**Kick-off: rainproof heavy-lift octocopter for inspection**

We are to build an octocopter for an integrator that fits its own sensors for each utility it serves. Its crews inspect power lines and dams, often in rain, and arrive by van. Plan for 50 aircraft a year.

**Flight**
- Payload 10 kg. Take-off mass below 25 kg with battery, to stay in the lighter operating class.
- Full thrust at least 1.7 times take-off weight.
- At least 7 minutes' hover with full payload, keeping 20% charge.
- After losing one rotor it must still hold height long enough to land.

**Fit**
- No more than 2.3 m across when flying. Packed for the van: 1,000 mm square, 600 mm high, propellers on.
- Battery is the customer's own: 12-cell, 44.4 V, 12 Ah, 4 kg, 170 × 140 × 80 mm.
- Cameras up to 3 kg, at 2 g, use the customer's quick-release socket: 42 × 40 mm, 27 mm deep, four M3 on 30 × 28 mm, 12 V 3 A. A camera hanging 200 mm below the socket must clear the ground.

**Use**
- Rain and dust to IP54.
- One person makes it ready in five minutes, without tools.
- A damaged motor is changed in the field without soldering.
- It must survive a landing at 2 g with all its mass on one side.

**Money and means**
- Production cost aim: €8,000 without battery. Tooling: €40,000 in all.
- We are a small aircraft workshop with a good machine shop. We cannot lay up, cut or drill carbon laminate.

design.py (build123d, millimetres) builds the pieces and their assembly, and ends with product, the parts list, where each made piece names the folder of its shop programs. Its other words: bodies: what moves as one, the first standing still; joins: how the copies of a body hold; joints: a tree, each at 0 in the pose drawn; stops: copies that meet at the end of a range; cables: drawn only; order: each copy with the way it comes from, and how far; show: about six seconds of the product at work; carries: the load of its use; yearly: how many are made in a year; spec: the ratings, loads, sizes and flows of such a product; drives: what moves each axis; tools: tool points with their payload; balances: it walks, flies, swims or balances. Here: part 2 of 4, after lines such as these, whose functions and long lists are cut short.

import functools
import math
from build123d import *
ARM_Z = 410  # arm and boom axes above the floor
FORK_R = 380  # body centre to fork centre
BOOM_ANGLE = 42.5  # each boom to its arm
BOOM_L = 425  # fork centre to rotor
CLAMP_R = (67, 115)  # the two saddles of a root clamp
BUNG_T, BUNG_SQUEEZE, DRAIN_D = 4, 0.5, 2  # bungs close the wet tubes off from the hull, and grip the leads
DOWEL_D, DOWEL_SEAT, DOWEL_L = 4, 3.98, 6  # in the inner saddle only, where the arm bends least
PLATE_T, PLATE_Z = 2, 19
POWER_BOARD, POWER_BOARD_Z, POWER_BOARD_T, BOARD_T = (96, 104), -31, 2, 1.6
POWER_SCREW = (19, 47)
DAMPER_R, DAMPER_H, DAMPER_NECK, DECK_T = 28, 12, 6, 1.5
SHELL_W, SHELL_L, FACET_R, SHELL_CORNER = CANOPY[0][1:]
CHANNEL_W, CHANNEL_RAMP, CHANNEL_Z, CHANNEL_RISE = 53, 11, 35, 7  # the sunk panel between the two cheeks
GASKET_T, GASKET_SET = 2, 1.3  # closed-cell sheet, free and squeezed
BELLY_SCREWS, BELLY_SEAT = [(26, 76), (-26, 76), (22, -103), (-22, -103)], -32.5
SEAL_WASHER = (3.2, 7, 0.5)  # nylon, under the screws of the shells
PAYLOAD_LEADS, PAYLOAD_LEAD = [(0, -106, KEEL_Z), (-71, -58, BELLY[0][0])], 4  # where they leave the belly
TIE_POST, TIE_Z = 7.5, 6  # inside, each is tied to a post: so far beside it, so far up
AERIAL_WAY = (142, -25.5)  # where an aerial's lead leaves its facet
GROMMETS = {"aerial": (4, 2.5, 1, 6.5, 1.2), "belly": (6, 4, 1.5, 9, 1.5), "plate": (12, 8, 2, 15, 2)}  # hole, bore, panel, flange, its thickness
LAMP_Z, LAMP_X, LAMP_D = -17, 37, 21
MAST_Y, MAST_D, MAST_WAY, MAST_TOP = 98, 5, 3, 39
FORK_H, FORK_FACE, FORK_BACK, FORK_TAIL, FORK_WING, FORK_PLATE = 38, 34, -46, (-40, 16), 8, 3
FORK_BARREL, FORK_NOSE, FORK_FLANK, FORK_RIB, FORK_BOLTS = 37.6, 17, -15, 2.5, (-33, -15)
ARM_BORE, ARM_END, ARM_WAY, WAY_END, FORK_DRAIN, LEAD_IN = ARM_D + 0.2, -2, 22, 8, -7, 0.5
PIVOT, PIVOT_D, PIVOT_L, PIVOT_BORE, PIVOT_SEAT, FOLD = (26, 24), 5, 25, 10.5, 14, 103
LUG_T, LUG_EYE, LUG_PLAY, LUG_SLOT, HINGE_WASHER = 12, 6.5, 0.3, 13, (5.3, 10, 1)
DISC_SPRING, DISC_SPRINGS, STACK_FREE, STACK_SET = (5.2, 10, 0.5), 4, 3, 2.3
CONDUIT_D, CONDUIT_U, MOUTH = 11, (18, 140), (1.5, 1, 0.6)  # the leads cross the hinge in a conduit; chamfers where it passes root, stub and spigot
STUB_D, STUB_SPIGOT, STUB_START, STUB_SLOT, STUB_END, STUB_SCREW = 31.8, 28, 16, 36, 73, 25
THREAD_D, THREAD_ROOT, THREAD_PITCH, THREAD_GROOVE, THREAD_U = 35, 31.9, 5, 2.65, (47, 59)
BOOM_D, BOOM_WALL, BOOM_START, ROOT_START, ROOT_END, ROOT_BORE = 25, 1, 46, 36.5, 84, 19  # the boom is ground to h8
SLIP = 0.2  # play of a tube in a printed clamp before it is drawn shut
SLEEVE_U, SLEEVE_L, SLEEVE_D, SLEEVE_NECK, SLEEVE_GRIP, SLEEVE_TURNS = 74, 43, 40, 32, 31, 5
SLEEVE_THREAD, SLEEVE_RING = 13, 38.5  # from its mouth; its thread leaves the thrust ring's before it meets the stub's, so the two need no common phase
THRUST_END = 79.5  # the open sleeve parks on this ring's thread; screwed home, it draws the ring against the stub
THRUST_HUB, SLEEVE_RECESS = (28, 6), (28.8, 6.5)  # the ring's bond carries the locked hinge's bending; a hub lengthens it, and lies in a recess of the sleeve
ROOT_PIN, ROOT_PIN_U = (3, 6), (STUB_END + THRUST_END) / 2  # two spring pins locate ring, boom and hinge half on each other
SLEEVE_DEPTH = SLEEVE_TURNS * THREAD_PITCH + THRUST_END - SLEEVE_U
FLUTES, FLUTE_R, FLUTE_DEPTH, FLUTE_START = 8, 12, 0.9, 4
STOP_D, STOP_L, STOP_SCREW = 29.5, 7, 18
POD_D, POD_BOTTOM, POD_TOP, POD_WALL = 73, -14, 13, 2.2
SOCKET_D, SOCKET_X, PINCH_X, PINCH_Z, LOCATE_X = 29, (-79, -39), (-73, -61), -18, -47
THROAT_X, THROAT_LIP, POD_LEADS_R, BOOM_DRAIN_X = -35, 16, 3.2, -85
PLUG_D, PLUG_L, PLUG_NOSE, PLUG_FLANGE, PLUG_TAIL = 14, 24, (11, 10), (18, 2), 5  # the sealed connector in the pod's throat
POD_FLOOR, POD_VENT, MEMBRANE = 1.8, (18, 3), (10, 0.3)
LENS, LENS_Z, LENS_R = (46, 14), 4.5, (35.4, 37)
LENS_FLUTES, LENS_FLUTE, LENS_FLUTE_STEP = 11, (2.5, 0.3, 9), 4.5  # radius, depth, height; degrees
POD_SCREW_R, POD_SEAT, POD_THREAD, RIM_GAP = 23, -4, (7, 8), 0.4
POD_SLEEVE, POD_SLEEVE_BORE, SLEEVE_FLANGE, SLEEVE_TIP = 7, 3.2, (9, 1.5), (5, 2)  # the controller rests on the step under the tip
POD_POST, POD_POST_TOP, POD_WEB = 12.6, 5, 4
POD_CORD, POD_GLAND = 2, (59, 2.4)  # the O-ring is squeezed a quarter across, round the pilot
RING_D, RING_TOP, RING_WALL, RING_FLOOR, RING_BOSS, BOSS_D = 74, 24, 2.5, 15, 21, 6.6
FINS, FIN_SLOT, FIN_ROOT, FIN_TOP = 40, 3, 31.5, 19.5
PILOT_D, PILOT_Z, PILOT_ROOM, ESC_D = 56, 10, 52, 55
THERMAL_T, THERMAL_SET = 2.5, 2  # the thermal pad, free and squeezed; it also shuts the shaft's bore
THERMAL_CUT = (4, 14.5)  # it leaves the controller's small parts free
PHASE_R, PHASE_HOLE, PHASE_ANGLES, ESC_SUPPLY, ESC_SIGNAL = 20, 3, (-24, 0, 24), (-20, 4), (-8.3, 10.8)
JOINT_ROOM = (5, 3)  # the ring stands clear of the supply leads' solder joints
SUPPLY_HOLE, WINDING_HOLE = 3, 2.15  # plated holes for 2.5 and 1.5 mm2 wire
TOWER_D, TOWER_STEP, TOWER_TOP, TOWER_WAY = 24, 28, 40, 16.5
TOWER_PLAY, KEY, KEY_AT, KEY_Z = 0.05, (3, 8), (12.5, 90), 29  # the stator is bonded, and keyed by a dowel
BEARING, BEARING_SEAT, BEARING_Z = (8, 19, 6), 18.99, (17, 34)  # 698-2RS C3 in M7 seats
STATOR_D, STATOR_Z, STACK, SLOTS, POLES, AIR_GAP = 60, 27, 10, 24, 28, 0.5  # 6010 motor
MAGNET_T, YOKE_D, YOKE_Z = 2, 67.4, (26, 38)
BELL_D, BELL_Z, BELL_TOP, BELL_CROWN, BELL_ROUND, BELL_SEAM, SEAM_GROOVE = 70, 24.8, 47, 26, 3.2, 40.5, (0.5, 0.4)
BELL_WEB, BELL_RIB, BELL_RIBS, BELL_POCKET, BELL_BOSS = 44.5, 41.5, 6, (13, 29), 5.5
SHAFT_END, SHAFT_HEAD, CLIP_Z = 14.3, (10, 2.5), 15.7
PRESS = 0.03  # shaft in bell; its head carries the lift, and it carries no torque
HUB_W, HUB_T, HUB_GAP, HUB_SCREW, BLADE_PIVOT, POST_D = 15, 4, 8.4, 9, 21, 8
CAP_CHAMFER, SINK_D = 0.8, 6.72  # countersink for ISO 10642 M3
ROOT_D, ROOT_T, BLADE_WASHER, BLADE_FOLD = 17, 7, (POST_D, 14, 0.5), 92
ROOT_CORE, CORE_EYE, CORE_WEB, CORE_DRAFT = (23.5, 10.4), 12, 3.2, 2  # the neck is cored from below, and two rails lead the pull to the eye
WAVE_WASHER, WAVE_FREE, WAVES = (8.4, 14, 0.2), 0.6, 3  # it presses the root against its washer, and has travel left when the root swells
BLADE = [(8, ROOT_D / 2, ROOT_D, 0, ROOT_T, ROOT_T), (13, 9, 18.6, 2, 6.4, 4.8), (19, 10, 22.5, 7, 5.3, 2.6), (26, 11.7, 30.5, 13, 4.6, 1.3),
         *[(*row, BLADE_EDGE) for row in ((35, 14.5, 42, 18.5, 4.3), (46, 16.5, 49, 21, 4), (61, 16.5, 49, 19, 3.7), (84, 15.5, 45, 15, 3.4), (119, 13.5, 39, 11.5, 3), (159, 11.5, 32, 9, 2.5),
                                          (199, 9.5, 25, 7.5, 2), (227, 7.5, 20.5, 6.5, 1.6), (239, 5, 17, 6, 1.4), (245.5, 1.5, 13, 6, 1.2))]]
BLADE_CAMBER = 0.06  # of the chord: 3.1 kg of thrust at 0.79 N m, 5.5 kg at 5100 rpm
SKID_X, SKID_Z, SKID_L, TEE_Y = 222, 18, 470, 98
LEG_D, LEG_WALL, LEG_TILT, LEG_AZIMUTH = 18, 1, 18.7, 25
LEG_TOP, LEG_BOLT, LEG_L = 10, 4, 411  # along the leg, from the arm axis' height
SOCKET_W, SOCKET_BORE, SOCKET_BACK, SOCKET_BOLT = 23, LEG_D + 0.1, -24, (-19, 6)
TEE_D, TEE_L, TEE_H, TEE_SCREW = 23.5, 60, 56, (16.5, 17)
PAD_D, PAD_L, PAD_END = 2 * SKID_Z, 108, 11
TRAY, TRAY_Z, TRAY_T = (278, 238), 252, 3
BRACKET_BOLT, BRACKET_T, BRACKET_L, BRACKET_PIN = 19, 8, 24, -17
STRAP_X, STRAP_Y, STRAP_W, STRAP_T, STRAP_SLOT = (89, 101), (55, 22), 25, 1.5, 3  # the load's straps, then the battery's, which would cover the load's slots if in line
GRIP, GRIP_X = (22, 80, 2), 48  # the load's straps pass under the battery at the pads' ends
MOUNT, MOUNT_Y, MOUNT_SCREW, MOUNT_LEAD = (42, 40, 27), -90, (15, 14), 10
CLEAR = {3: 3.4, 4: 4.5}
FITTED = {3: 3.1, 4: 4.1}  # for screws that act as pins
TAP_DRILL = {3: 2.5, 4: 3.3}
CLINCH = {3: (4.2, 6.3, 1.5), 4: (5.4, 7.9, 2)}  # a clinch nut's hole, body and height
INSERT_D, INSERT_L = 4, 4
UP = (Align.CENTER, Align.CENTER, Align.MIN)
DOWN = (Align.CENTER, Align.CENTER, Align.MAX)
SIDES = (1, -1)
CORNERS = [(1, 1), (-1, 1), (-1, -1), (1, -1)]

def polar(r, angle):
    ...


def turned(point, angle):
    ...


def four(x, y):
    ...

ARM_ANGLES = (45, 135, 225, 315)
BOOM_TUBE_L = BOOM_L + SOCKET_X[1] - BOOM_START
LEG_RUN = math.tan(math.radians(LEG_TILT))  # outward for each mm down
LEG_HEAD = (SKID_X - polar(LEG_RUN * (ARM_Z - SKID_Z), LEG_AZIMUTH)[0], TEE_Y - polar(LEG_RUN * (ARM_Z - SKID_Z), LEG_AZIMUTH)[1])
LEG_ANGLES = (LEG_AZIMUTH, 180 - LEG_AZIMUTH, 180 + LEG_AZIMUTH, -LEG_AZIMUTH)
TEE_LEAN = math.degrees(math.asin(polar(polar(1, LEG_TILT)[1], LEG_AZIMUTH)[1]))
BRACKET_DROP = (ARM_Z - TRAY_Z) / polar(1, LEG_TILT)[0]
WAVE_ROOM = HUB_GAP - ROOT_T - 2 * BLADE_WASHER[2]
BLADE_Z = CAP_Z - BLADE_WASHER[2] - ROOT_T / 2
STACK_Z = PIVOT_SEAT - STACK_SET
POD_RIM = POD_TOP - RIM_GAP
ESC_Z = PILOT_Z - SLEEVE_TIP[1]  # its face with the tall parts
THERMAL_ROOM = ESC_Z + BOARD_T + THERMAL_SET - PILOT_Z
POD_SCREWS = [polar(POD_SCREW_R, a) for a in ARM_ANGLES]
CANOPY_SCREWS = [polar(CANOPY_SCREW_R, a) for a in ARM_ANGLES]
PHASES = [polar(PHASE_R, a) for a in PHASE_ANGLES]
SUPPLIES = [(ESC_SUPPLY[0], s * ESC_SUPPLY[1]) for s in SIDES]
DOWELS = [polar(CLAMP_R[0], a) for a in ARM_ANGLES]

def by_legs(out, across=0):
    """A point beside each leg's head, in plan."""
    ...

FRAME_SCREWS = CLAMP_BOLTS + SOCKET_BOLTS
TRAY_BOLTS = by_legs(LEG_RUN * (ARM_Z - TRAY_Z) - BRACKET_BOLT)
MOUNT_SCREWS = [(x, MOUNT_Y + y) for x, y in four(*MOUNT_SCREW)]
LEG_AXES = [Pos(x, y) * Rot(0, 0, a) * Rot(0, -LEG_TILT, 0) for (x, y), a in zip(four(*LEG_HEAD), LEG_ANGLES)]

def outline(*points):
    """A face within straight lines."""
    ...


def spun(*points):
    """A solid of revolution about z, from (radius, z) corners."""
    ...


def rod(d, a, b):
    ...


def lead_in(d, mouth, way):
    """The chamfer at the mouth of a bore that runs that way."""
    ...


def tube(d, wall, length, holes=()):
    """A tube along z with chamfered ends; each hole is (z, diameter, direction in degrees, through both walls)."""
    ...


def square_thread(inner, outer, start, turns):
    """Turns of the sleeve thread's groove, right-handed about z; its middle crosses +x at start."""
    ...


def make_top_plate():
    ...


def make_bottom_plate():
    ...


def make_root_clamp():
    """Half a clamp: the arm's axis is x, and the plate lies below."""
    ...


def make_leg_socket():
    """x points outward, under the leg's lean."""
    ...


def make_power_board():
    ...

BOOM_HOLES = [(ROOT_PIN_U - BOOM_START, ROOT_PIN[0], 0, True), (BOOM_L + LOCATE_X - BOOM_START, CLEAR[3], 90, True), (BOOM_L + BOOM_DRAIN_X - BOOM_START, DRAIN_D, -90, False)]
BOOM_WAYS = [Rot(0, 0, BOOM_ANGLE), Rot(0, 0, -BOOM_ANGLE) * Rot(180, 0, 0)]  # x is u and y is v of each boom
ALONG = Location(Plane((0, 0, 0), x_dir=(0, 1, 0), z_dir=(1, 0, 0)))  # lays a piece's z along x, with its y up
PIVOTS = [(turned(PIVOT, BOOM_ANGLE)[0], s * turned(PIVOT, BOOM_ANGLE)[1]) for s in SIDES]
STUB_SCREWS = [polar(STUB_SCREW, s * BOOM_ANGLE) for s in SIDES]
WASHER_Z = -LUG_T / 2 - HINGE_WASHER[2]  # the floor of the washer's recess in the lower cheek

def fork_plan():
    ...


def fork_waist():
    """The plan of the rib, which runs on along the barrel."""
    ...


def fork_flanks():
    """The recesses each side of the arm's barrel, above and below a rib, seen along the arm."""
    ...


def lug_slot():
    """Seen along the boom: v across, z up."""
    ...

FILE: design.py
def make_fork():
    """x runs along the arm."""
    with BuildPart() as fork:
        extrude(fork_plan(), amount=FORK_H / 2, both=True)
        extrude(fork_waist(), amount=FORK_H / 2 - 2 * FORK_PLATE, both=True)
        add(rod(FORK_BARREL, (FORK_BACK, 0, 0), (FORK_TAIL[0] + 8, 0, 0)))
        extrude(Plane.YZ.offset(FORK_FLANK) * fork_flanks(), amount=FORK_FLANK - FORK_BACK, dir=(-1, 0, 0), mode=Mode.SUBTRACT)
        add(ALONG * spun((0, FORK_BACK), (ARM_BORE / 2 + LEAD_IN, FORK_BACK), (ARM_BORE / 2, FORK_BACK + LEAD_IN), (ARM_BORE / 2, ARM_END), (ARM_WAY / 2, ARM_END), (ARM_WAY / 2, WAY_END), (0, WAY_END)), mode=Mode.SUBTRACT)
        for way in BOOM_WAYS:
            add(way * ALONG * spun((0, 0), (ARM_WAY / 2, 0), (ARM_WAY / 2, STUB_START), (STUB_SPIGOT / 2, STUB_START), (STUB_SPIGOT / 2, FORK_FACE - LEAD_IN),
                                   (STUB_SPIGOT / 2 + LEAD_IN + 1, FORK_FACE + 1), (0, FORK_FACE + 1)), mode=Mode.SUBTRACT)
            add(way * extrude(Plane.YZ.offset(PIVOT[0] - LUG_EYE - LUG_PLAY) * lug_slot(), amount=30, dir=(1, 0, 0), mode=Mode.PRIVATE), mode=Mode.SUBTRACT)
        with Locations(*[(x, y, FORK_H / 2) for x, y in PIVOTS]):
            CounterBoreHole(PIVOT_D / 2, PIVOT_BORE / 2, FORK_H / 2 - WASHER_Z, FORK_H / 2 - PIVOT_SEAT + PIVOT_L)
            Hole(2)
        with Locations(*[(x, y, FORK_H / 2) for x, y in STUB_SCREWS]):
            Hole(2, FORK_H / 2)
        with Locations(*[(x, 0, FORK_H / 2) for x in FORK_BOLTS]):
            Hole(FITTED[4] / 2)
        add(rod(DRAIN_D, (FORK_DRAIN, 0, 0), (FORK_DRAIN, 0, -FORK_H)), mode=Mode.SUBTRACT)
    return fork.part


BUSH_D, BUSH_L = PIVOT_BORE - 0.1, STACK_Z - LUG_T / 2
BUSH_PROFILE = [(BUSH_D / 2 - 0.3, 0), (BUSH_D / 2, 0.3), (BUSH_D / 2, BUSH_L - 0.3), (BUSH_D / 2 - 0.3, BUSH_L)]


def make_hinge_bush():
    """It carries the pivot screw in the upper cheek, and passes the springs' force to the lug."""
    with BuildPart() as bush:
        add(spun((PIVOT_D / 2, 0), *BUSH_PROFILE, (PIVOT_D / 2, BUSH_L)))
    return bush.part


STUB_PROFILE = [(STUB_SPIGOT / 2 - 0.65, STUB_START + 0.5), (STUB_SPIGOT / 2 - 0.05, STUB_START + 1.1), (STUB_SPIGOT / 2 - 0.05, FORK_FACE), (STUB_D / 2, FORK_FACE), (STUB_D / 2, THREAD_U[0] - 1),
                (THREAD_D / 2, THREAD_U[0] + 1), (THREAD_D / 2, THREAD_U[1] - 1), (STUB_D / 2, THREAD_U[1] + 1), (STUB_D / 2, STUB_END - 0.8), (STUB_D / 2 - 0.8, STUB_END)]
CRADLE_D = BOOM_D + 0.1


def make_stub():
    """z is u; the cradle opens toward +x."""
    with BuildPart() as stub:
        add(spun((ARM_WAY / 2, STUB_PROFILE[0][1]), *STUB_PROFILE, (CRADLE_D / 2, STUB_END), (CRADLE_D / 2, STUB_SLOT), (ARM_WAY / 2 + MOUTH[1], STUB_SLOT), (ARM_WAY / 2, STUB_SLOT - MOUTH[1])))
        for groove in square_thread(THREAD_ROOT / 2, THREAD_D / 2 + 1, THREAD_U[0] - THREAD_PITCH, 5):
            add(groove, mode=Mode.SUBTRACT)
        with Locations((0, 0, STUB_SLOT)):
            Box(THREAD_D, CRADLE_D, STUB_END, align=(Align.MIN, Align.CENTER, Align.MIN), mode=Mode.SUBTRACT)
        add(rod(FITTED[4], (0, -20, STUB_SCREW), (0, 20, STUB_SCREW)), mode=Mode.SUBTRACT)
    return stub.part


def lug_plan():
    """The cranked lug, in u and v. Its heel meets the back of the fork's slot when the boom is folded."""
    heel = Vector(PIVOT) + Vector(turned((-LUG_EYE - LUG_PLAY, 6), -FOLD))
    inner = PIVOT[1] - LUG_EYE
    with BuildSketch() as plan:
        with BuildLine():
            Polyline((PIVOT[0], inner), (ROOT_START, inner), (ROOT_START, 0), (BOOM_START, 0), (BOOM_START, inner), heel)
            back = Vector(PIVOT) + Vector(polar(LUG_EYE, 180 - FOLD + 3))
            Line(heel, back)
            ThreePointArc(back, (PIVOT[0] - LUG_EYE, PIVOT[1]), (PIVOT[0], inner))
        make_face()
        fillet(plan.vertices().sort_by_distance((ROOT_START, inner, 0))[0], 2.6)
    return plan.sketch


SPIGOT_D = BOOM_D - 2 * BOOM_WALL - 0.1


def lug_root(reach):
    """The collar and the lug as far as v = reach, seen along the boom."""
    with BuildSketch() as root:
        Circle(BOOM_D / 2)
        Rectangle(reach, LUG_T, align=(Align.MIN, Align.CENTER))
        fillet(root.vertices().filter_by_position(Axis.X, 1, BOOM_D / 2), 4.2)
    return root.sketch


def make_hinge_half():
    """x is u, y is v."""
    with BuildPart() as half:
        extrude(Plane.YZ.offset(ROOT_START) * lug_root(PIVOT[1] - LUG_EYE), amount=BOOM_START - ROOT_START)
        add(ALONG * spun((0, BOOM_START), (SPIGOT_D / 2, BOOM_START), (SPIGOT_D / 2, ROOT_END - LEAD_IN), (SPIGOT_D / 2 - LEAD_IN, ROOT_END), (0, ROOT_END)))
        extrude(lug_plan(), amount=LUG_T / 2, both=True)
        add(ALONG * spun((0, ROOT_START), (ROOT_BORE / 2 + MOUTH[0], ROOT_START), (ROOT_BORE / 2, ROOT_START + MOUTH[0]), (ROOT_BORE / 2, ROOT_END - MOUTH[2]), (ROOT_BORE / 2 + MOUTH[2], ROOT_END), (0, ROOT_END)),
            mode=Mode.SUBTRACT)
        add(rod(ROOT_PIN[0], (ROOT_PIN_U, -BOOM_D, 0), (ROOT_PIN_U, BOOM_D, 0)), mode=Mode.SUBTRACT)
        with Locations((*PIVOT, LUG_T / 2)):
            Hole(PIVOT_D / 2)
    return half.part


def make_boom():
    """z runs outward, +y is up."""
    return tube(BOOM_D, BOOM_WALL, BOOM_TUBE_L, BOOM_HOLES)


THRUST_TIP = THRUST_END + THRUST_HUB[1]
THRUST_OUTSIDE = [(THRUST_HUB[0] / 2 - 0.3, THRUST_TIP), (THRUST_HUB[0] / 2, THRUST_TIP - 0.3), (THRUST_HUB[0] / 2, THRUST_END),
                  (STUB_D / 2, THRUST_END), (THREAD_D / 2, THRUST_END - 1.6), (THREAD_D / 2, STUB_END + 1.6), (STUB_D / 2, STUB_END)]
THRUST_INSIDE = [(CRADLE_D / 2 + 0.3, THRUST_TIP), (CRADLE_D / 2, THRUST_TIP - 0.3), (CRADLE_D / 2, STUB_END)]


def make_thrust_ring():
    """z is u."""
    with BuildPart() as ring:
        add(spun(*THRUST_OUTSIDE, *THRUST_INSIDE[::-1]))
        for groove in square_thread(THREAD_ROOT / 2, THREAD_D / 2 + 1, THREAD_U[0] + 4 * THREAD_PITCH, 3):
            add(groove, mode=Mode.SUBTRACT)
        add(rod(ROOT_PIN[0], (-STUB_D, 0, ROOT_PIN_U), (STUB_D, 0, ROOT_PIN_U)), mode=Mode.SUBTRACT)
    return ring.part


SLEEVE_OUTSIDE = [(SLEEVE_D / 2 - 0.5, 0), (SLEEVE_D / 2, 0.5), (SLEEVE_D / 2, SLEEVE_GRIP), (SLEEVE_NECK / 2, SLEEVE_GRIP + 5), (SLEEVE_NECK / 2, SLEEVE_L - 1), (SLEEVE_NECK / 2 - 1, SLEEVE_L)]
SLEEVE_BORE, SLEEVE_MINOR, SLEEVE_MAJOR = BOOM_D + 0.3, THREAD_ROOT + 0.2, THREAD_D + 0.3
SLEEVE_SHOULDER = [(SLEEVE_RECESS[0] / 2, SLEEVE_DEPTH), (SLEEVE_RECESS[0] / 2, SLEEVE_DEPTH + SLEEVE_RECESS[1]), (SLEEVE_BORE / 2, SLEEVE_DEPTH + SLEEVE_RECESS[1])]
SEAL_GROOVE = (BOOM_D + 2.5, 2)  # for an O-ring 25 x 1.5
SLEEVE_RELIEF, SLEEVE_MOUTH, SLEEVE_PHASE = SLEEVE_MAJOR + 0.3, 1.8, (THREAD_U[0] + THREAD_PITCH / 2 - SLEEVE_U) % THREAD_PITCH


def make_lock_sleeve():
    """z runs outward from its mouth."""
    relief, bore = SLEEVE_RELIEF / 2, SLEEVE_BORE / 2
    with BuildPart() as sleeve:
        add(spun(*SLEEVE_OUTSIDE, (bore, SLEEVE_L), (bore, SLEEVE_RING + SEAL_GROOVE[1]), (SEAL_GROOVE[0] / 2, SLEEVE_RING + SEAL_GROOVE[1]), (SEAL_GROOVE[0] / 2, SLEEVE_RING), (bore, SLEEVE_RING),
                 *SLEEVE_SHOULDER[::-1], (relief, SLEEVE_DEPTH), (relief, SLEEVE_THREAD), (SLEEVE_MINOR / 2, SLEEVE_THREAD),
                 (SLEEVE_MINOR / 2, SLEEVE_MOUTH), (SLEEVE_MINOR / 2 + SLEEVE_MOUTH, 0)))
        for groove in square_thread(SLEEVE_MINOR / 2 - 1, SLEEVE_MAJOR / 2, SLEEVE_PHASE - THREAD_PITCH, 4):
            add(groove, mode=Mode.SUBTRACT)
        with Locations((0, 0, FLUTE_START)), PolarLocations(SLEEVE_D / 2 + FLUTE_R - FLUTE_DEPTH, FLUTES):
            Cylinder(FLUTE_R, SLEEVE_L, align=UP, mode=Mode.SUBTRACT)
    return sleeve.part


def make_stop_collar():
    """z runs along the boom; the pinch screw stands beside it at +x."""
    with BuildPart() as collar:
        with BuildSketch():
            Circle(STOP_D / 2)
            with Locations((STOP_SCREW - 3, -0.5)):
                RectangleRounded(13, 9, 1.5)
            Circle((BOOM_D + SLIP) / 2, mode=Mode.SUBTRACT)
            with Locations((STOP_SCREW, 0)):
                Rectangle(16, 1.2, mode=Mode.SUBTRACT)
        extrude(amount=STOP_L)
        add(lead_in(BOOM_D + SLIP, (0, 0, 0), (0, 0, 1)), mode=Mode.SUBTRACT)
        add([rod(CLEAR[3], (STOP_SCREW, 0, STOP_L / 2), (STOP_SCREW, 5, STOP_L / 2)), rod(INSERT_D, (STOP_SCREW, 0, STOP_L / 2), (STOP_SCREW, -6, STOP_L / 2))], mode=Mode.SUBTRACT)
    return collar.part


# ---------------------------------------------------------------- pod and motor; the boom comes from -x


def lens_prism(grow):
    with BuildPart() as prism:
        with BuildSketch(Plane.YZ.offset(15)):
            with Locations((0, LENS_Z)):
                SlotOverall(LENS[0] + grow, LENS[1] + grow)
        extrude(amount=30)
    return prism.part


def make_pod_housing():
    r, floor, bore, gland, seat = POD_D / 2, POD_BOTTOM + POD_FLOOR, BOOM_D + SLIP, POD_RIM - POD_GLAND[1], POD_SEAT + SLEEVE_FLANGE[1]
    with BuildPart() as pod:
        add(spun((0, POD_BOTTOM), (r - 1, POD_BOTTOM), (r, -4), (r, POD_RIM), (0, POD_RIM)))
        fillet(pod.edges().group_by(Axis.Z)[0], 3.5)
        add(rod(SOCKET_D, (SOCKET_X[0], 0, 0), (-50, 0, 0)))
        for x, w, h in ((-50, SOCKET_D, SOCKET_D), (-42, 32, SOCKET_D), (-35, 41, 27.6), (-24, 52, 24)):  # the socket flares into the cup
            with BuildSketch(Plane.YZ.offset(x)):
                Ellipse(w / 2, h / 2)
        loft()
        for x in PINCH_X:
            with BuildSketch(Plane.XZ.offset(-4)):
                with Locations((x, PINCH_Z + 3)):
                    SlotCenterToCenter(6, 7.5, rotation=90)
            extrude(amount=9)
        add(rod(8, (LOCATE_X, 0, -10), (LOCATE_X, 0, -BOOM_D / 2 - INSERT_L - 0.5)))
        # Inside
        add(spun((0, floor), (r - 5, floor), (r - POD_WALL - 0.6, floor + 3), (r - POD_WALL, -4), (r - POD_WALL, gland - 1.4), (PILOT_D / 2 + 0.2, gland - 1.4), (PILOT_D / 2 + 0.2, gland), (POD_GLAND[0] / 2, gland),
                 (POD_GLAND[0] / 2, POD_RIM - LEAD_IN), (POD_GLAND[0] / 2 + 0.3, POD_RIM), (RING_D / 2 + 0.3, POD_RIM), (RING_D / 2 + 0.3, POD_TOP + 4), (0, POD_TOP + 4)), mode=Mode.SUBTRACT)
        for (x, y), a in zip(POD_SCREWS, ARM_ANGLES):  # a post for each sleeve, with a web to the wall and the rim
            with BuildSketch(Plane.XZ.rotated((0, 0, a))):
                add(outline((POD_SCREW_R, floor - 1), (r - 5, floor - 1), (r - 1.5, -4), (r - 1.5, gland - 1), (PILOT_D / 2 + 1, gland - 1), (PILOT_D / 2 + 1, POD_POST_TOP - 1), (POD_SCREW_R, POD_POST_TOP - 1)))
            extrude(amount=POD_WEB / 2, both=True)
            add(Pos(x, y) * spun((0, floor - 1), (POD_POST / 2, floor - 1), (POD_POST / 2, seat + 2), (POD_SLEEVE / 2 + 1.5, POD_POST_TOP), (0, POD_POST_TOP)))
            add([rod(POD_SLEEVE + 0.2, (x, y, seat), (x, y, POD_POST_TOP)), rod(SLEEVE_FLANGE[0] + 0.5, (x, y, POD_BOTTOM), (x, y, seat))], mode=Mode.SUBTRACT)
        add(rod(THROAT_LIP + 5, (SOCKET_X[1], 0, 0), (THROAT_X + PLUG_TAIL - 1, 0, 0)))  # the connector's seat
        add([rod(bore, (SOCKET_X[0], 0, 0), (SOCKET_X[1], 0, 0)), lead_in(bore, (SOCKET_X[0], 0, 0), (1, 0, 0)), rod(ROOT_BORE, (SOCKET_X[1], 0, 0), (THROAT_X, 0, 0)), rod(THROAT_LIP, (THROAT_X, 0, 0), (-28, 0, 0)),
             rod(INSERT_D, (LOCATE_X, 0, 0), (LOCATE_X, 0, -20)), rod(POD_VENT[1], (POD_VENT[0], 0, POD_BOTTOM), (POD_VENT[0], 0, floor))], mode=Mode.SUBTRACT)
        with Locations((SOCKET_X[0], 0, 0)):
            Box(26, 1.2, 30, align=(Align.MIN, Align.CENTER, Align.MAX), mode=Mode.SUBTRACT)
        for x in PINCH_X:
            add([rod(CLEAR[3], (x, 0, PINCH_Z), (x, 5, PINCH_Z)), rod(INSERT_D, (x, 0, PINCH_Z), (x, -6, PINCH_Z))], mode=Mode.SUBTRACT)
        add([lens_prism(0.3) - rod(2 * LENS_R[0] - 0.2, (0, 0, -20), (0, 0, 20)), lens_prism(-4) - rod(2 * r - 7, (0, 0, -20), (0, 0, 20))], mode=Mode.SUBTRACT)
    return pod.part


POD_SLEEVE_PROFILE = [(SLEEVE_TIP[0] / 2 - 0.2, PILOT_Z), (SLEEVE_TIP[0] / 2, PILOT_Z - 0.2), (SLEEVE_TIP[0] / 2, ESC_Z), (POD_SLEEVE / 2, ESC_Z), (POD_SLEEVE / 2, POD_SEAT + SLEEVE_FLANGE[1]),
                      (SLEEVE_FLANGE[0] / 2, POD_SEAT + SLEEVE_FLANGE[1]), (SLEEVE_FLANGE[0] / 2, POD_SEAT)]


def make_pod_sleeve():
    with BuildPart() as sleeve:
        add(spun((0, PILOT_Z), *POD_SLEEVE_PROFILE, (0, POD_SEAT)))
        Hole(POD_SLEEVE_BORE / 2)
    return sleeve.part


def plug_nose(play):
    """The keyed nose of the pod's connector; z points into the boom."""
    with BuildSketch() as nose:
        Circle(PLUG_NOSE[0] / 2 + play)
        with Locations((0, PLUG_NOSE[0] / 2 - 1 + play)):
            Rectangle(PLUG_D, PLUG_D, align=(Align.CENTER, Align.MIN), mode=Mode.SUBTRACT)
    return nose.sketch


def make_pod_socket():
    with BuildPart() as socket:
        Cylinder(THROAT_LIP / 2 - 0.1, PLUG_TAIL, align=DOWN)
        Cylinder(PLUG_FLANGE[0] / 2, PLUG_FLANGE[1], align=UP)
        extrude(plug_nose(0), amount=PLUG_FLANGE[1] + PLUG_NOSE[1])
    return socket.part


def make_pod_plug():
    with BuildPart() as plug:
        Cylinder(PLUG_D / 2, PLUG_L, align=UP)
        chamfer(plug.edges().group_by(Axis.Z)[-1], 1.5)
        extrude(plug_nose(0.05), amount=PLUG_NOSE[1] + 0.1, mode=Mode.SUBTRACT)
    return plug.part


def make_pod_vent():
    with BuildPart() as vent:
        Cylinder(MEMBRANE[0] / 2, MEMBRANE[1], align=UP)
    return vent.part


def lens_flutes():
    """Upright flutes in the lens' inner face spread the light."""
    r, depth, high = LENS_FLUTE
    spots = [polar(LENS_R[0] - r + depth, LENS_FLUTE_STEP * (k - LENS_FLUTES // 2)) for k in range(LENS_FLUTES)]
    return [rod(2 * r, (x, y, LENS_Z - high / 2), (x, y, LENS_Z + high / 2)) for x, y in spots]


def make_lens():
    with BuildPart() as lens:
        Cylinder(LENS_R[1], 40)
        Cylinder(LENS_R[0], 40, mode=Mode.SUBTRACT)
        add(lens_prism(0), mode=Mode.INTERSECT)
        for flute in lens_flutes():
            add(flute, mode=Mode.SUBTRACT)
    return lens.part


RING_PROFILE = [(PILOT_D / 2 - LEAD_IN, PILOT_Z), (PILOT_D / 2, PILOT_Z + 0.7), (PILOT_D / 2, POD_TOP), (RING_D / 2, POD_TOP), (RING_D / 2, RING_TOP - 1), (RING_D / 2 - 1, RING_TOP), (TOWER_STEP / 2, RING_TOP),
                (TOWER_STEP / 2, STATOR_Z), ((TOWER_D - TOWER_PLAY) / 2, STATOR_Z), ((TOWER_D - TOWER_PLAY) / 2, TOWER_TOP - 1), (TOWER_D / 2 - 0.4, TOWER_TOP)]


def ring_recess():
    """The trough under the stator, round the tower and the four screw bosses."""
    with BuildSketch() as recess:
        Circle(RING_D / 2 - RING_WALL)
        Circle(TOWER_STEP / 2, mode=Mode.SUBTRACT)
        with Locations(*POD_SCREWS):
            Circle(BOSS_D / 2, mode=Mode.SUBTRACT)
    return recess.sketch


def ring_underside():
    """The room for the thermal pad, between four feet that stand on the pod's sleeves."""
    with BuildSketch() as room:
        Circle(PILOT_ROOM / 2)
        with Locations(*POD_SCREWS):
            Circle(3.5, mode=Mode.SUBTRACT)
        fillet(room.vertices().filter_by(lambda v: abs(v.Y) > 1), 2.6)
    return room.sketch


UPPER_SEAT = [(BEARING_SEAT / 2 + 0.3, TOWER_TOP), (BEARING_SEAT / 2, TOWER_TOP - 0.3), (BEARING_SEAT / 2, BEARING_Z[1]), (TOWER_WAY / 2, BEARING_Z[1])]
LOWER_SEAT = [(BEARING_SEAT / 2 + 2.5, PILOT_Z), (BEARING_SEAT / 2, PILOT_Z + 2.5), (BEARING_SEAT / 2, BEARING_Z[0] + BEARING[2]), (TOWER_WAY / 2, BEARING_Z[0] + BEARING[2])]


def make_finned_ring():
    with BuildPart() as ring:
        add(spun(*RING_PROFILE, *UPPER_SEAT, *LOWER_SEAT[::-1]))
        extrude(Plane.XY.offset(RING_FLOOR) * ring_recess(), amount=RING_TOP - RING_FLOOR, mode=Mode.SUBTRACT)
        with Locations(*[(x, y, RING_BOSS) for x, y in POD_SCREWS]):
            Cylinder(4, RING_TOP, align=UP, mode=Mode.SUBTRACT)
        extrude(Plane.XY.offset(PILOT_Z) * ring_underside(), amount=THERMAL_ROOM, mode=Mode.SUBTRACT)
        with BuildSketch(Plane.XY.offset(POD_TOP)):
            with PolarLocations(FIN_ROOT + 6, FINS):
                SlotOverall(12, FIN_SLOT)
        extrude(amount=FIN_TOP - POD_TOP, mode=Mode.SUBTRACT)
        for x, y in POD_SCREWS:
            add([rod(3, (x, y, PILOT_Z), (x, y, PILOT_Z + POD_THREAD[0])), rod(TAP_DRILL[3], (x, y, PILOT_Z), (x, y, PILOT_Z + POD_THREAD[1]))], mode=Mode.SUBTRACT)
        with Locations(*[(x, y, RING_FLOOR) for x, y in PHASES]):
            Hole(PHASE_HOLE / 2, RING_FLOOR - PILOT_Z)  # each is filled with silicone round its phase lead
        with Locations(*[(x, y, PILOT_Z) for x, y in SUPPLIES]):
            Cylinder(JOINT_ROOM[0] / 2, JOINT_ROOM[1], align=UP, mode=Mode.SUBTRACT)
        with Locations((*polar(*KEY_AT), KEY_Z)):
            Cylinder(KEY[0] / 2, TOWER_TOP, align=UP, mode=Mode.SUBTRACT)
    return ring.part


def make_speed_controller():
    with BuildPart() as board:
        with BuildSketch():
            Circle(ESC_D / 2)
            for d, spots in ((SLEEVE_TIP[0] + 0.3, POD_SCREWS), (SUPPLY_HOLE, SUPPLIES), (WINDING_HOLE, PHASES)):
                with Locations(*spots):
                    Circle(d / 2, mode=Mode.SUBTRACT)
        extrude(amount=BOARD_T)
    return board.part


def make_thermal_pad():
    with BuildPart() as pad:
        with BuildSketch():
            Circle(PILOT_ROOM / 2 - 0.3)
            with Locations(*[(THERMAL_CUT[0] - ESC_D / 2, s * (THERMAL_CUT[1] + ESC_D / 2)) for s in SIDES]):
                RectangleRounded(ESC_D, ESC_D, 2, mode=Mode.SUBTRACT)
            with PolarLocations(POD_SCREW_R + 3, len(POD_SCREWS), ARM_ANGLES[0]):
                SlotCenterToCenter(6, 8.4, mode=Mode.SUBTRACT)
            with Locations(*PHASES, *SUPPLIES):  # round the solder joints
                Circle(2.6, mode=Mode.SUBTRACT)
        extrude(amount=THERMAL_T)
    return pad.part


def make_stator_core():
    r = STATOR_D / 2
    with BuildPart() as core:
        with BuildSketch():
            Circle(r)
            Circle(r - 1.2, mode=Mode.SUBTRACT)
            with PolarLocations(r, SLOTS, 180 / SLOTS):
                Rectangle(4, 1.8, mode=Mode.SUBTRACT)
            with PolarLocations(r - 5.5, SLOTS):
                Rectangle(9.6, 2.6)
            Circle(21)
            with PolarLocations(16, 6):
                Circle(2.2, mode=Mode.SUBTRACT)
            Circle(TOWER_D / 2, mode=Mode.SUBTRACT)
            with Locations(polar(*KEY_AT)):
                Circle(KEY[0] / 2 + 0.03, mode=Mode.SUBTRACT)
        extrude(amount=STACK)
    return core.part


def make_winding():
    with BuildPart() as coil:
        with BuildSketch(Plane.YZ.offset(21.2)):
            with Locations((0, STACK / 2)):
                RectangleRounded(5.2, STACK + 6, 2)
                Rectangle(2.6, STACK, mode=Mode.SUBTRACT)
        extrude(amount=7.2)
    with BuildPart() as winding:
        add(spun((PHASE_R - 1.5, -3.5), (PHASE_R + 2.5, -3.5), (PHASE_R + 2.5, -1), (PHASE_R - 1.5, -1)))  # the ring that links the coils
        with PolarLocations(0, SLOTS):
            add(coil.part)
    return winding.part


def make_magnet_ring():
    inner = STATOR_D / 2 + AIR_GAP
    with BuildPart() as ring:
        add(spun((inner + MAGNET_T, YOKE_Z[0]), (YOKE_D / 2 - 0.03, YOKE_Z[0]), (YOKE_D / 2 - 0.03, YOKE_Z[1]), (inner + MAGNET_T, YOKE_Z[1])))
        with Locations((0, 0, STATOR_Z)), PolarLocations(inner + MAGNET_T / 2 + 0.1, POLES):
            Box(MAGNET_T + 0.2, 5.4, STACK, align=UP)
    return ring.part


BELL_SHOULDER = [(BELL_D / 2, BELL_TOP - 5), (BELL_D / 2 - 2.8, BELL_TOP - 2), (BELL_CROWN, BELL_TOP)]
BELL_ROOM = STATOR_D / 2 + AIR_GAP + MAGNET_T


def bell_pockets():
    """Six pockets under the crown."""
    with BuildSketch() as pockets:
        Circle(BELL_POCKET[1])
        Circle(BELL_POCKET[0], mode=Mode.SUBTRACT)
        with PolarLocations(BELL_POCKET[1] / 2 + 1, BELL_RIBS):
            Rectangle(BELL_POCKET[1], 2.5, mode=Mode.SUBTRACT)
        fillet(pockets.vertices(), 3.2)
    return pockets.sketch


BELL_INSIDE = [(YOKE_D / 2 + 0.3, BELL_Z), (YOKE_D / 2, BELL_Z + 0.3), (YOKE_D / 2, YOKE_Z[1]), (BELL_ROOM, YOKE_Z[1])]


def make_bell():
    r, bore = BELL_D / 2, BEARING[0] / 2
    with BuildPart() as bell:
        with BuildSketch(Plane.XZ):
            with BuildLine():
                Polyline(BELL_SHOULDER[1], BELL_SHOULDER[2], (bore + 0.3, BELL_TOP), (bore, BELL_TOP - 0.3), (bore, TOWER_TOP), (BELL_BOSS, TOWER_TOP), (BELL_BOSS, BELL_RIB), (BELL_ROOM, BELL_RIB),
                         *BELL_INSIDE[::-1], (r, BELL_Z), (r, BELL_SEAM - SEAM_GROOVE[0]), (r - SEAM_GROOVE[1], BELL_SEAM - SEAM_GROOVE[0]), (r - SEAM_GROOVE[1], BELL_SEAM), (r, BELL_SEAM), BELL_SHOULDER[0])
                RadiusArc(BELL_SHOULDER[0], BELL_SHOULDER[1], -BELL_ROUND)
            make_face()
        revolve(axis=Axis.Z)
        extrude(Plane.XY.offset(BELL_RIB) * bell_pockets(), amount=BELL_WEB - BELL_RIB, mode=Mode.SUBTRACT)
        with Locations(*[(0, s * HUB_SCREW, BELL_TOP) for s in SIDES]):
            Hole(1.5, BELL_TOP - BELL_RIB)
    return bell.part


CLIP_T, CLIP_GROOVE = 0.8, (7.6, 0.9)  # DIN 471 8 x 0.8
JOURNAL, BELL_SEAT, SHAFT_PILOT, SHAFT_TOP = BEARING[0] - 0.02, BEARING[0] + PRESS, SHAFT_HEAD[0] - 0.04, BELL_TOP + SHAFT_HEAD[1]  # f6: it slides into the bearings by hand, on removable retaining compound
CLIP_FLANKS = (CLIP_Z + CLIP_T - CLIP_GROOVE[1], CLIP_Z + CLIP_T)


def make_motor_shaft():
    r, head, (low, high) = JOURNAL / 2, SHAFT_PILOT / 2, CLIP_FLANKS
    with BuildPart() as shaft:
        add(spun((0, SHAFT_END), (r - 0.4, SHAFT_END), (r, SHAFT_END + 0.4), (r, low), (CLIP_GROOVE[0] / 2, low), (CLIP_GROOVE[0] / 2, high), (r, high), (r, TOWER_TOP),
                 (BELL_SEAT / 2, TOWER_TOP + 0.5), (BELL_SEAT / 2, BELL_TOP), (head, BELL_TOP), (head, SHAFT_TOP - 0.4), (head - 0.4, SHAFT_TOP), (0, SHAFT_TOP)))
    return shaft.part


# ---------------------------------------------------------------- propeller; the hub lies along y


HUB_L = 2 * BLADE_PIVOT + HUB_W
BLADE_STOP = (ROOT_D / 2 + polar(HUB_W / 2, BLADE_FOLD - 90)[1]) / polar(1, BLADE_FOLD - 90)[0]  # the root's flank meets the block's corner
HUB_BLOCK = 2 * (BLADE_PIVOT - BLADE_STOP)
HUB_HOLES = [(0, SHAFT_HEAD[0]), (HUB_SCREW, CLEAR[3]), (-HUB_SCREW, CLEAR[3]), (BLADE_PIVOT, 3), (-BLADE_PIVOT, 3)]


def hub_plan():
    with BuildSketch() as plan:
        SlotOverall(HUB_L, HUB_W, rotation=90)
    return plan.sketch


def hub_posts():
    """The two blade posts, and the block between them that stops the blades."""
    with BuildSketch() as posts:
        Rectangle(HUB_W, HUB_BLOCK)
        with Locations(*[(0, s * BLADE_PIVOT) for s in SIDES]):
            Circle(POST_D / 2 - 0.05)
    return posts.sketch


def make_hub_base():
    with BuildPart() as base:
        extrude(hub_plan(), amount=HUB_T)
        extrude(Plane.XY.offset(HUB_T) * hub_posts(), amount=HUB_GAP)
        for y, d in HUB_HOLES:
            with Locations((0, y, HUB_T + HUB_GAP)):
                Hole(d / 2)
    return base.part


def hub_cap_plan():
    with BuildSketch() as plan:
        add(hub_plan())
        with Locations(*[(s * (HUB_W / 2 + 4), 0) for s in SIDES]):
            Circle(6.5, mode=Mode.SUBTRACT)
    return plan.sketch

def make_hub_cap():
    with BuildPart() as cap:
        extrude(hub_cap_plan(), amount=HUB_T)
        chamfer(cap.edges().group_by(Axis.Z)[-1], CAP_CHAMFER)
        with Locations(*[(0, s * HUB_SCREW, HUB_T) for s in SIDES]):
            Hole(CLEAR[3] / 2)
        with Locations(*[(0, s * BLADE_PIVOT, HUB_T) for s in SIDES]):
            CounterSinkHole(CLEAR[3] / 2, SINK_D / 2, counter_sink_angle=90)
    return cap.part


def blade_point(row, along, rise):
    """A point of a section: along runs from 0 at the leading edge to 1 at the trailing edge, rise is above the camber line."""
    x, lead, chord, angle, *_ = row
    camber = BLADE_CAMBER * chord * min(angle / 6, 1)
    return Vector(x, *turned((lead - along * chord, 4 * camber * along * (1 - along)), angle)) + Vector(0, 0, rise)


def blade_section(row):
    """An aerofoil with a land at each edge; it is cambered outboard of the neck."""
    shape = [(0, 0), (0.04, 0.45), (0.14, 0.83), (0.32, 1), (0.55, 0.85), (0.8, 0.45), (1, 0)]
    top, bottom = ([blade_point(row, f, s * (row[5] + t * (row[4] - row[5])) / 2) for f, t in shape] for s in SIDES)
    steps = [f for f, _ in shape]
    return Wire([Edge.make_spline(top, parameters=steps), Edge.make_line(top[-1], bottom[-1]), Edge.make_spline(bottom, parameters=steps), Edge.make_line(bottom[0], top[0])])


def root_core():
    with BuildPart() as core:
        with BuildSketch(Plane.XY.offset(ROOT_T / 2 - CORE_WEB)) as floor:
            Rectangle(*ROOT_CORE, align=(Align.MIN, Align.CENTER))
            Circle(CORE_EYE / 2, mode=Mode.SUBTRACT)
            fillet(floor.vertices().group_by(Axis.X)[-1], 4)
            fillet(floor.vertices().group_by(Axis.X)[0], 0.5)
        extrude(amount=-ROOT_T / 2 - 2, taper=-CORE_DRAFT)
    return core.part


@functools.cache
def make_ccw_blade():
    """It points along x from its pivot, leading edge at +y."""
    with BuildPart() as blade:
        add(Solid.make_loft([blade_section(row) for row in BLADE]))
        Cylinder(ROOT_D / 2, ROOT_T)
        Box(BLADE[0][0], ROOT_D, ROOT_T, align=(Align.MIN, Align.CENTER, Align.CENTER))
        Hole(POST_D / 2, ROOT_T)
        add(root_core(), mode=Mode.SUBTRACT)
    return blade.part


def make_cw_blade():
    with BuildPart() as blade:
        add(mirror(make_ccw_blade(), Plane.XZ, mode=Mode.PRIVATE))
    return blade.part


# ---------------------------------------------------------------- landing gear and tray


LEG_HOLES = [(LEG_L - LEG_TOP + LEG_BOLT, FITTED[3], 0, True), (LEG_L - LEG_TOP - BRACKET_DROP + BRACKET_PIN, FITTED[3], 90, True)]


def make_leg():
    return tube(LEG_D, LEG_WALL, LEG_L, LEG_HOLES)


def make_skid():
    return tube(LEG_D, LEG_WALL, SKID_L)


TEE_SCREWS = [(s * TEE_SCREW[0] + TEE_SCREW[1] * math.tan(math.radians(TEE_LEAN)), TEE_SCREW[1]) for s in SIDES]


def make_skid_tee():
    """x runs along the skid. It is slit down to the skid's bore, so that two screws draw it shut on both tubes."""
    lean, bore = Rot(0, TEE_LEAN, 0), LEG_D + SLIP
    with BuildPart() as tee:
        add([rod(TEE_D, (-TEE_L / 2, 0, 0), (TEE_L / 2, 0, 0)), lean * rod(TEE_D - 0.5, (0, 0, 0), (0, 0, TEE_H))])
        with BuildSketch(Plane.XZ.offset(-4)):
            add(outline((2 - TEE_L / 2, 5), (TEE_L / 2 - 2, 5), (TEE_L / 2 - 2, 13), (15, 40), (-5, 40), (2 - TEE_L / 2, 13)))
        extrude(amount=9, dir=(0, -1, 0))
        add([rod(bore, (-TEE_L, 0, 0), (TEE_L, 0, 0)), lean * rod(bore, (0, 0, 12), (0, 0, TEE_H))], mode=Mode.SUBTRACT)
        add([lean * lead_in(bore, (0, 0, TEE_H), (0, 0, -1)), *[lead_in(bore, (s * TEE_L / 2, 0, 0), (-s, 0, 0)) for s in SIDES]], mode=Mode.SUBTRACT)
        Box(2 * TEE_L, 1.2, 2 * TEE_H, align=UP, mode=Mode.SUBTRACT)
        for x, z in TEE_SCREWS:
            add([rod(CLEAR[3], (x, 0, z), (x, 4, z)), rod(6.2, (x, 4, z), (x, 15, z)), rod(INSERT_D, (x, 0, z), (x, -15, z))], mode=Mode.SUBTRACT)
    return tee.part


def make_skid_pad():
    """z runs from its mouth to its closed end."""
    with BuildPart() as pad:
        Cone(PAD_D / 2, PAD_D / 2 - 0.9, PAD_L, align=UP)
        fillet(pad.edges().group_by(Axis.Z)[-1], 9)
        add([rod(LEG_D, (0, 0, 0), (0, 0, PAD_L - PAD_END)), rod(5, (0, 0, 0), (0, 0, PAD_L))], mode=Mode.SUBTRACT)
    return pad.part


def make_tray_bracket():
    """x points outward; z = 0 is the tray's underside, on the leg's axis."""
    lean = Rot(0, -LEG_TILT, 0)
    with BuildPart() as bracket:
        add(lean * rod(SOCKET_W, (0, 0, -BRACKET_L), (0, 0, 10)))
        split(bisect_by=Plane.XY, keep=Keep.BOTTOM)
        with BuildSketch():
            with Locations((-BRACKET_BOLT / 2 - 2, 0)):
                SlotCenterToCenter(BRACKET_BOLT - 4, 14)
        extrude(amount=-BRACKET_T)
        add([lean * rod(LEG_D + 0.2, (0, 0, -40), (0, 0, 20)), lean * rod(CLEAR[3], (0, -20, BRACKET_PIN), (0, 20, BRACKET_PIN))], mode=Mode.SUBTRACT)
        with Locations((-BRACKET_BOLT, 0)):
            Hole(CLEAR[3] / 2, BRACKET_T)
    return bracket.part


def make_tray():
    with BuildPart() as tray:
        with BuildSketch():
            RectangleRounded(*TRAY, 6)
            with Locations(*[p for x, y in zip(STRAP_X, STRAP_Y) for p in four(x, y)]):  # for 25 mm straps
                SlotOverall(STRAP_W + 4, STRAP_SLOT, rotation=90, mode=Mode.SUBTRACT)
            for d, spots in ((CLINCH[3][0], TRAY_BOLTS), (CLEAR[3], MOUNT_SCREWS)):
                with Locations(*spots):
                    Circle(d / 2, mode=Mode.SUBTRACT)
            with Locations((0, MOUNT_Y + MOUNT_LEAD)):
                Circle(6.2, mode=Mode.SUBTRACT)
        extrude(amount=TRAY_T)
    return tray.part


def make_grip_pad():
    with BuildPart() as pad:
        with BuildSketch():
            RectangleRounded(*GRIP[:2], 2)
        extrude(amount=GRIP[2])
    return pad.part


def strap(*points):
    """A slack loop of webbing through (x, z) corners; z = 0 is the tray's top. Its ring and hook-and-loop overlap are left out"""
    with BuildPart() as band:
        with BuildSketch(Plane.XZ) as loop:
            add(outline(*points))
            fillet(loop.vertices(), 9)
            middle = loop.sketch_local
            offset(amount=STRAP_T / 2)
            offset(middle, amount=-STRAP_T / 2, mode=Mode.SUBTRACT)
        extrude(amount=STRAP_W / 2, both=True)
    return band.part


def make_front_strap():
    x = STRAP_X[1] - (STRAP_SLOT - STRAP_T) / 2
    return strap((-38, 60), (-56, 6), (-68, 6), (-78, 21), (-x, 19), (-x, -14), (-72, -53), (-22, -48), (20, -12), (x, -22), (x, 10), (108, 28), (98, 58), (62, 62), (48, 36), (20, 42), (20, 72))


def make_rear_strap():
    x = STRAP_X[1] - (STRAP_SLOT - STRAP_T) / 2
    return strap((-124, 38), (-x, 9), (-x, -14), (x, -14), (x, 12), (122, 50), (70, 70), (-80, 70))


def make_load_strap():
    """For a load under the tray; its locking buckle hangs below."""
    x = STRAP_X[0] - (STRAP_SLOT - STRAP_T) / 2
    with BuildPart() as band:
        add(strap((-x, 10), (-x, -14), (-64, -34), (64, -34), (x, -14), (x, 10)))
        with Locations((40, 0, -34)):
            Box(36, STRAP_W + 4, 8)
    return band.part


def make_payload_mount():
    """A quick-release socket for a gimbal; it hangs from z = 0."""
    with BuildPart() as mount:
        with BuildSketch():
            RectangleRounded(*MOUNT[:2], 3)
        extrude(amount=7 - MOUNT[2])
        add(rod(MOUNT[1] - 2, (0, 0, -5), (0, 0, -MOUNT[2])))
        fillet(mount.edges().group_by(Axis.Z)[0], 3)
        add(rod(28, (0, 0, 6 - MOUNT[2]), (0, 0, -MOUNT[2])), mode=Mode.SUBTRACT)
        add(rod(12, (0, MOUNT_LEAD, 0), (0, MOUNT_LEAD, 5)))
        with Locations(*four(*MOUNT_SCREW)):
            Hole(1.5, 8)
    return mount.part


# ---------------------------------------------------------------- standard parts


SCREW_HEADS = {"ISO4762": {3: (5.5, 3, 2.5), 4: (7, 4, 3)}, "ISO7380": {3: (5.7, 1.65, 2), 4: (7.6, 2.2, 2.5)}, "ISO10642": {3: (6.72, 1.86, 2)}}


@functools.cache
def make_screw(kind, d, length):
    across, high, key = SCREW_HEADS[kind][d]
    r, top = across / 2, 0 if kind == "ISO10642" else high
    head = {"ISO4762": [(d / 2, 0), (r, 0), (r, 0.9 * high), (r - 0.1 * high, high)], "ISO10642": [(d / 2, -high), (r, 0)],
            "ISO7380": [(d / 2, 0), (r, 0), (r, 0.15 * high), (0.88 * r, 0.5 * high), (0.68 * r, 0.82 * high), (0.46 * r, high)]}[kind]
    with BuildPart() as screw:
        add(spun((0, -length), (0.38 * d, -length), (d / 2, 0.12 * d - length), *head, (0, top)))
        with BuildSketch(Plane.XY.offset(top)):
            RegularPolygon(key / 2, 6, major_radius=False)
        extrude(amount=-0.55 * high, mode=Mode.SUBTRACT)
    return screw.part


def make_tapping_screw():
    with BuildPart() as screw:
        add(spun((0, -6.5), (0.2, -6.5), (1.1, -4.74), (1.1, 0), (2.1, 0), (2.1, 1), (1.4, 1.8), (0, 1.8)))
        with Locations((0, 0, 1.8)), PolarLocations(0, 2, angular_range=180):
            Box(2.2, 0.5, 1, align=DOWN, mode=Mode.SUBTRACT)
    return screw.part


def make_nut(d, flats, high, collar=0):
    with BuildPart() as nut:
        with BuildSketch():
            RegularPolygon(flats / 2, 6, major_radius=False)
        extrude(amount=high)
        Cylinder(0.47 * flats, high + collar, align=UP)
        Hole(d / 2, 2 * (high + collar))
    return nut.part


def make_washer(bore, outside, thick):
    with BuildPart() as washer:
        Cylinder(outside / 2, thick, align=UP)
        Hole(bore / 2, 2 * thick)
    return washer.part


def make_wave_washer():
    """As fitted, its crests a tenth into what they press on; z = 0 is its seat."""
    bore, outside, thick = WAVE_WASHER
    swing = (WAVE_ROOM + 0.2 - thick) / 2
    rims = [Edge.make_spline([(*polar(d / 2, a), swing - 0.1 + polar(swing, WAVES * a)[0]) for a in range(0, 360, 15)], periodic=True) for d in (bore, outside)]
    with BuildPart() as washer:
        add(Solid.extrude(Face.make_surface_from_curves(*rims), (0, 0, thick)))
    return washer.part


def make_insert():
    with BuildPart() as insert:
        Cylinder(INSERT_D / 2, INSERT_L, align=DOWN)
        Hole(1.5, INSERT_L)
    return insert.part


def make_clinch_nut(d):
    hole, body, high = CLINCH[d]
    with BuildPart() as nut:
        add(spun((d / 2, -0.9), (hole / 2, -0.9), (hole / 2, 0), (body / 2, 0), (body / 2, high), (d / 2, high)))
    return nut.part


def make_hinge_spring():
    """Disc springs in series, as fitted and a tenth into what they press on; z = 0 is their seat."""
    inner, outer, thick = DISC_SPRING[0] / 2, DISC_SPRING[1] / 2, DISC_SPRING[2]
    step = (STACK_SET + 0.2) / DISC_SPRINGS
    with BuildPart() as stack:
        for k in range(DISC_SPRINGS):
            low, cone = k * step - 0.1, step - thick
            a, b = (low + cone, low) if k % 2 else (low, low + cone)
            add(spun((inner, a), (inner + 0.3, a), (outer - 0.3, b), (outer, b), (outer, b + thick), (outer - 0.3, b + thick), (inner + 0.3, a + thick), (inner, a + thick)))
    return stack.part


def make_spring_pin(d, length):
    with BuildPart() as pin:
        with BuildSketch():
            Circle(d / 2)
            Circle(0.3 * d, mode=Mode.SUBTRACT)
            Rectangle(d, 0.3, align=(Align.MIN, Align.CENTER), mode=Mode.SUBTRACT)
        extrude(amount=length)
    return pin.part


def make_dowel(d, length):
    with BuildPart() as dowel:
        Cylinder(d / 2, length, align=UP)
        chamfer(dowel.edges().filter_by(GeomType.CIRCLE), d / 10)
    return dowel.part


def make_grommet(hole, bore, panel, flange, thick):
    """The panel's outer face is z = 0."""
    with BuildPart() as grommet:
        with Locations((0, 0, thick / 2), (0, 0, -panel - thick / 2)):
            Cylinder(flange / 2, thick)
        fillet(grommet.edges(), 0.4 * thick)
        Cylinder(hole / 2, panel, align=DOWN)
        Hole(bore / 2, panel + thick)
    return grommet.part


def make_cable_tie():
    """Drawn closed round a payload lead and its post."""
    with BuildPart() as tie:
        with BuildSketch(), Locations((-TIE_POST / 2, 0)):
            SlotCenterToCenter(TIE_POST, PAYLOAD_LEAD + 2)
            SlotCenterToCenter(TIE_POST, PAYLOAD_LEAD, mode=Mode.SUBTRACT)
        extrude(amount=2.5)
        with Locations((-TIE_POST / 2, -PAYLOAD_LEAD / 2 - 2.2)):
            Box(4.5, 3.6, 4.5, align=UP)
    return tie.part


def make_o_ring(bore, thick=1.5):
    with BuildPart() as ring:
        Torus((bore + thick) / 2, thick / 2)
    return ring.part


def make_pivot_screw():
    """Its head bears at z = 0."""
    r = PIVOT_D / 2 - 0.02
    with BuildPart() as screw:
        add(spun((0, 4), (4.1, 4), (4.5, 3.6), (4.5, 0), (r, 0), (r, -PIVOT_L), (1.5, -PIVOT_L), (1.5, -PIVOT_L - 2), (2, -PIVOT_L - 2), (2, -PIVOT_L - 7.6), (1.6, -PIVOT_L - 8), (0, -PIVOT_L - 8)))
        with BuildSketch(Plane.XY.offset(4)):
            RegularPolygon(1.25, 6, major_radius=False)
        extrude(amount=-2, mode=Mode.SUBTRACT)
    return screw.part


def make_inner_ring():
    return make_washer(BEARING[0], 11.5, BEARING[2])


def make_outer_ring():
    r, w = BEARING[1] / 2, BEARING[2]
    with BuildPart() as ring:
        add(spun((5.8, 0.3), (8.1, 0.3), (8.1, 0), (r - 0.3, 0), (r, 0.3), (r, w - 0.3), (r - 0.3, w), (8.1, w), (8.1, w - 0.3), (5.8, w - 0.3)))
    return ring.part


def make_circlip():
    inner = CLIP_GROOVE[0] / 2
    with BuildPart() as clip:
        with BuildSketch():
            with Locations((0, 0.3)):
                Circle(inner + 1.2)
            with Locations((0, -0.6 * inner)):
                Rectangle(6.6, 6, align=(Align.CENTER, Align.MAX))
            Circle(inner + 3.2, mode=Mode.INTERSECT)
            Circle(inner, mode=Mode.SUBTRACT)
            Rectangle(1.8, 10, align=(Align.CENTER, Align.MAX), mode=Mode.SUBTRACT)
            with Locations((-2.1, -5.4), (2.1, -5.4)):
                Circle(0.6, mode=Mode.SUBTRACT)
        extrude(amount=CLIP_T)
    return clip.part


# ---------------------------------------------------------------- places


OVER = Rot(180, 0, 0)
BODY = Pos(0, 0, ARM_Z)
ARMS = [BODY * Rot(0, 0, a) for a in ARM_ANGLES]
FORKS = [arm * Pos(FORK_R, 0) for arm in ARMS]
ROOTS = [fork * way for fork in FORKS for way in BOOM_WAYS]  # y points to the side to which the boom folds
BOOMS = [fork * Rot(0, 0, s * BOOM_ANGLE) for fork in FORKS for s in SIDES]  # z is up
HANDS = [s for _ in FORKS for s in SIDES]  # 1 turns anticlockwise, seen from above
PODS = [boom * Pos(BOOM_L, 0) for boom in BOOMS]
PIVOT_TOPS = [fork * Pos(x, y) for fork in FORKS for x, y in PIVOTS]
BLADE_PLACES = [[pod * Pos(0, s * BLADE_PIVOT, BLADE_Z) * Rot(0, 0, s * (90 + BLADE_FOLD)) for s in SIDES] for pod in PODS]
LEGS = [BODY * axis for axis in LEG_AXES]
BRACKETS = [Pos(x, y, TRAY_Z) * Rot(0, 0, a) for (x, y), a in zip(by_legs(LEG_RUN * (ARM_Z - TRAY_Z)), LEG_ANGLES)]
TEES = [Location(Plane((sx * SKID_X, sy * TEE_Y, SKID_Z), x_dir=(0, -sy, 0), z_dir=(-sx * polar(LEG_RUN, LEG_AZIMUTH)[0], 0, 1))) for sx, sy in CORNERS]
NOSE = BODY * Pos(0, -SHELL_L - GASKET_SET, LAMP_Z) * Rot(90, 0, 0)
MAST = BODY * Pos(0, MAST_Y, CHANNEL_Z)
FROM_PLUS_Y, FROM_MINUS_Y = Rot(-90, 0, 0), Rot(90, 0, 0)  # a screw's head points that way
THROATS = [pod * Pos(THROAT_X, 0) * Rot(0, 0, 180) * ALONG for pod in PODS]  # z points into the boom
AERIAL_WAYS = [arm * Pos(AERIAL_WAY[0], 0, AERIAL_WAY[1]) * ALONG for arm in ARMS[:2]]
CROSS_BOLTS = [leg * Pos(0, 0, LEG_BOLT) * Rot(0, 0, -90) for leg in LEGS] + [leg * Pos(0, 0, BRACKET_PIN - BRACKET_DROP) * Rot(0, 0, 90 - sx * sy * 90) for leg, (sx, sy) in zip(LEGS, CORNERS)]


def each(places, piece, *steps):
    """Copies of a piece: in each place, one at each of the steps."""
    return [place * step * piece for place in places for step in steps or [Pos()]]


def at(spots, z, turn=Rot()):
    return [Pos(x, y, z) * turn for x, y in spots]


if __name__ == "__main__":
    insert, button_3x8, cap_3x10, lock_nut_3, lock_nut_4 = make_insert(), make_screw("ISO7380", 3, 8), make_screw("ISO4762", 3, 10), make_nut(3, 5.5, 2.4, 1.6), make_nut(4, 7, 3.2, 1.8)
    seal_washer = make_washer(*SEAL_WASHER)
    plate_top = PLATE_Z + PLATE_T
    deck_z = DAMPER_H - PLATE_Z
    assembly = Compound(children=[
        BODY * Pos(0, 0, -plate_top) * make_bottom_plate(),  # Bottom plate-1
        BODY * Pos(0, 0, PLATE_Z) * make_top_plate(),  # Top plate-1
        *each([BODY], make_grommet(*GROMMETS["plate"]), Pos(*PAYLOAD_LEADS[0][:2], -PLATE_Z), Pos(0, MAST_Y, plate_top)),  # Plate grommet
        *each([BODY], make_clinch_nut(3), *at(BELLY_SCREWS, -PLATE_Z), *at(CANOPY_SCREWS, PLATE_Z, OVER)),  # Clinch nut
        *each(ARMS, make_root_clamp(), *[Pos(sum(CLAMP_R) / 2, 0) * side for side in (Rot(), OVER)]),  # Root clamp
        *each([BODY], make_dowel(DOWEL_D, DOWEL_L), *at(DOWELS, -plate_top)),  # Dowel
        *each([BODY], make_leg_socket(), *[Pos(x, y) * Rot(0, 0, a) for (x, y), a in zip(four(*LEG_HEAD), LEG_ANGLES)]),  # Leg socket
        *each([BODY], make_screw("ISO4762", 4, 45), *at(FRAME_SCREWS, plate_top)),  # Frame bolt
        *each([BODY], make_clinch_nut(4), *at(FRAME_SCREWS, -plate_top, OVER)),  # Frame nut
        BODY * Pos(0, 0, POWER_BOARD_Z - POWER_BOARD_T) * make_power_board(),  # Power board-1
        *each([BODY], make_washer(3, CLINCH[3][0], -PLATE_Z - POWER_BOARD_Z), *at(four(*POWER_SCREW), -PLATE_Z, OVER)),  # Board spacer
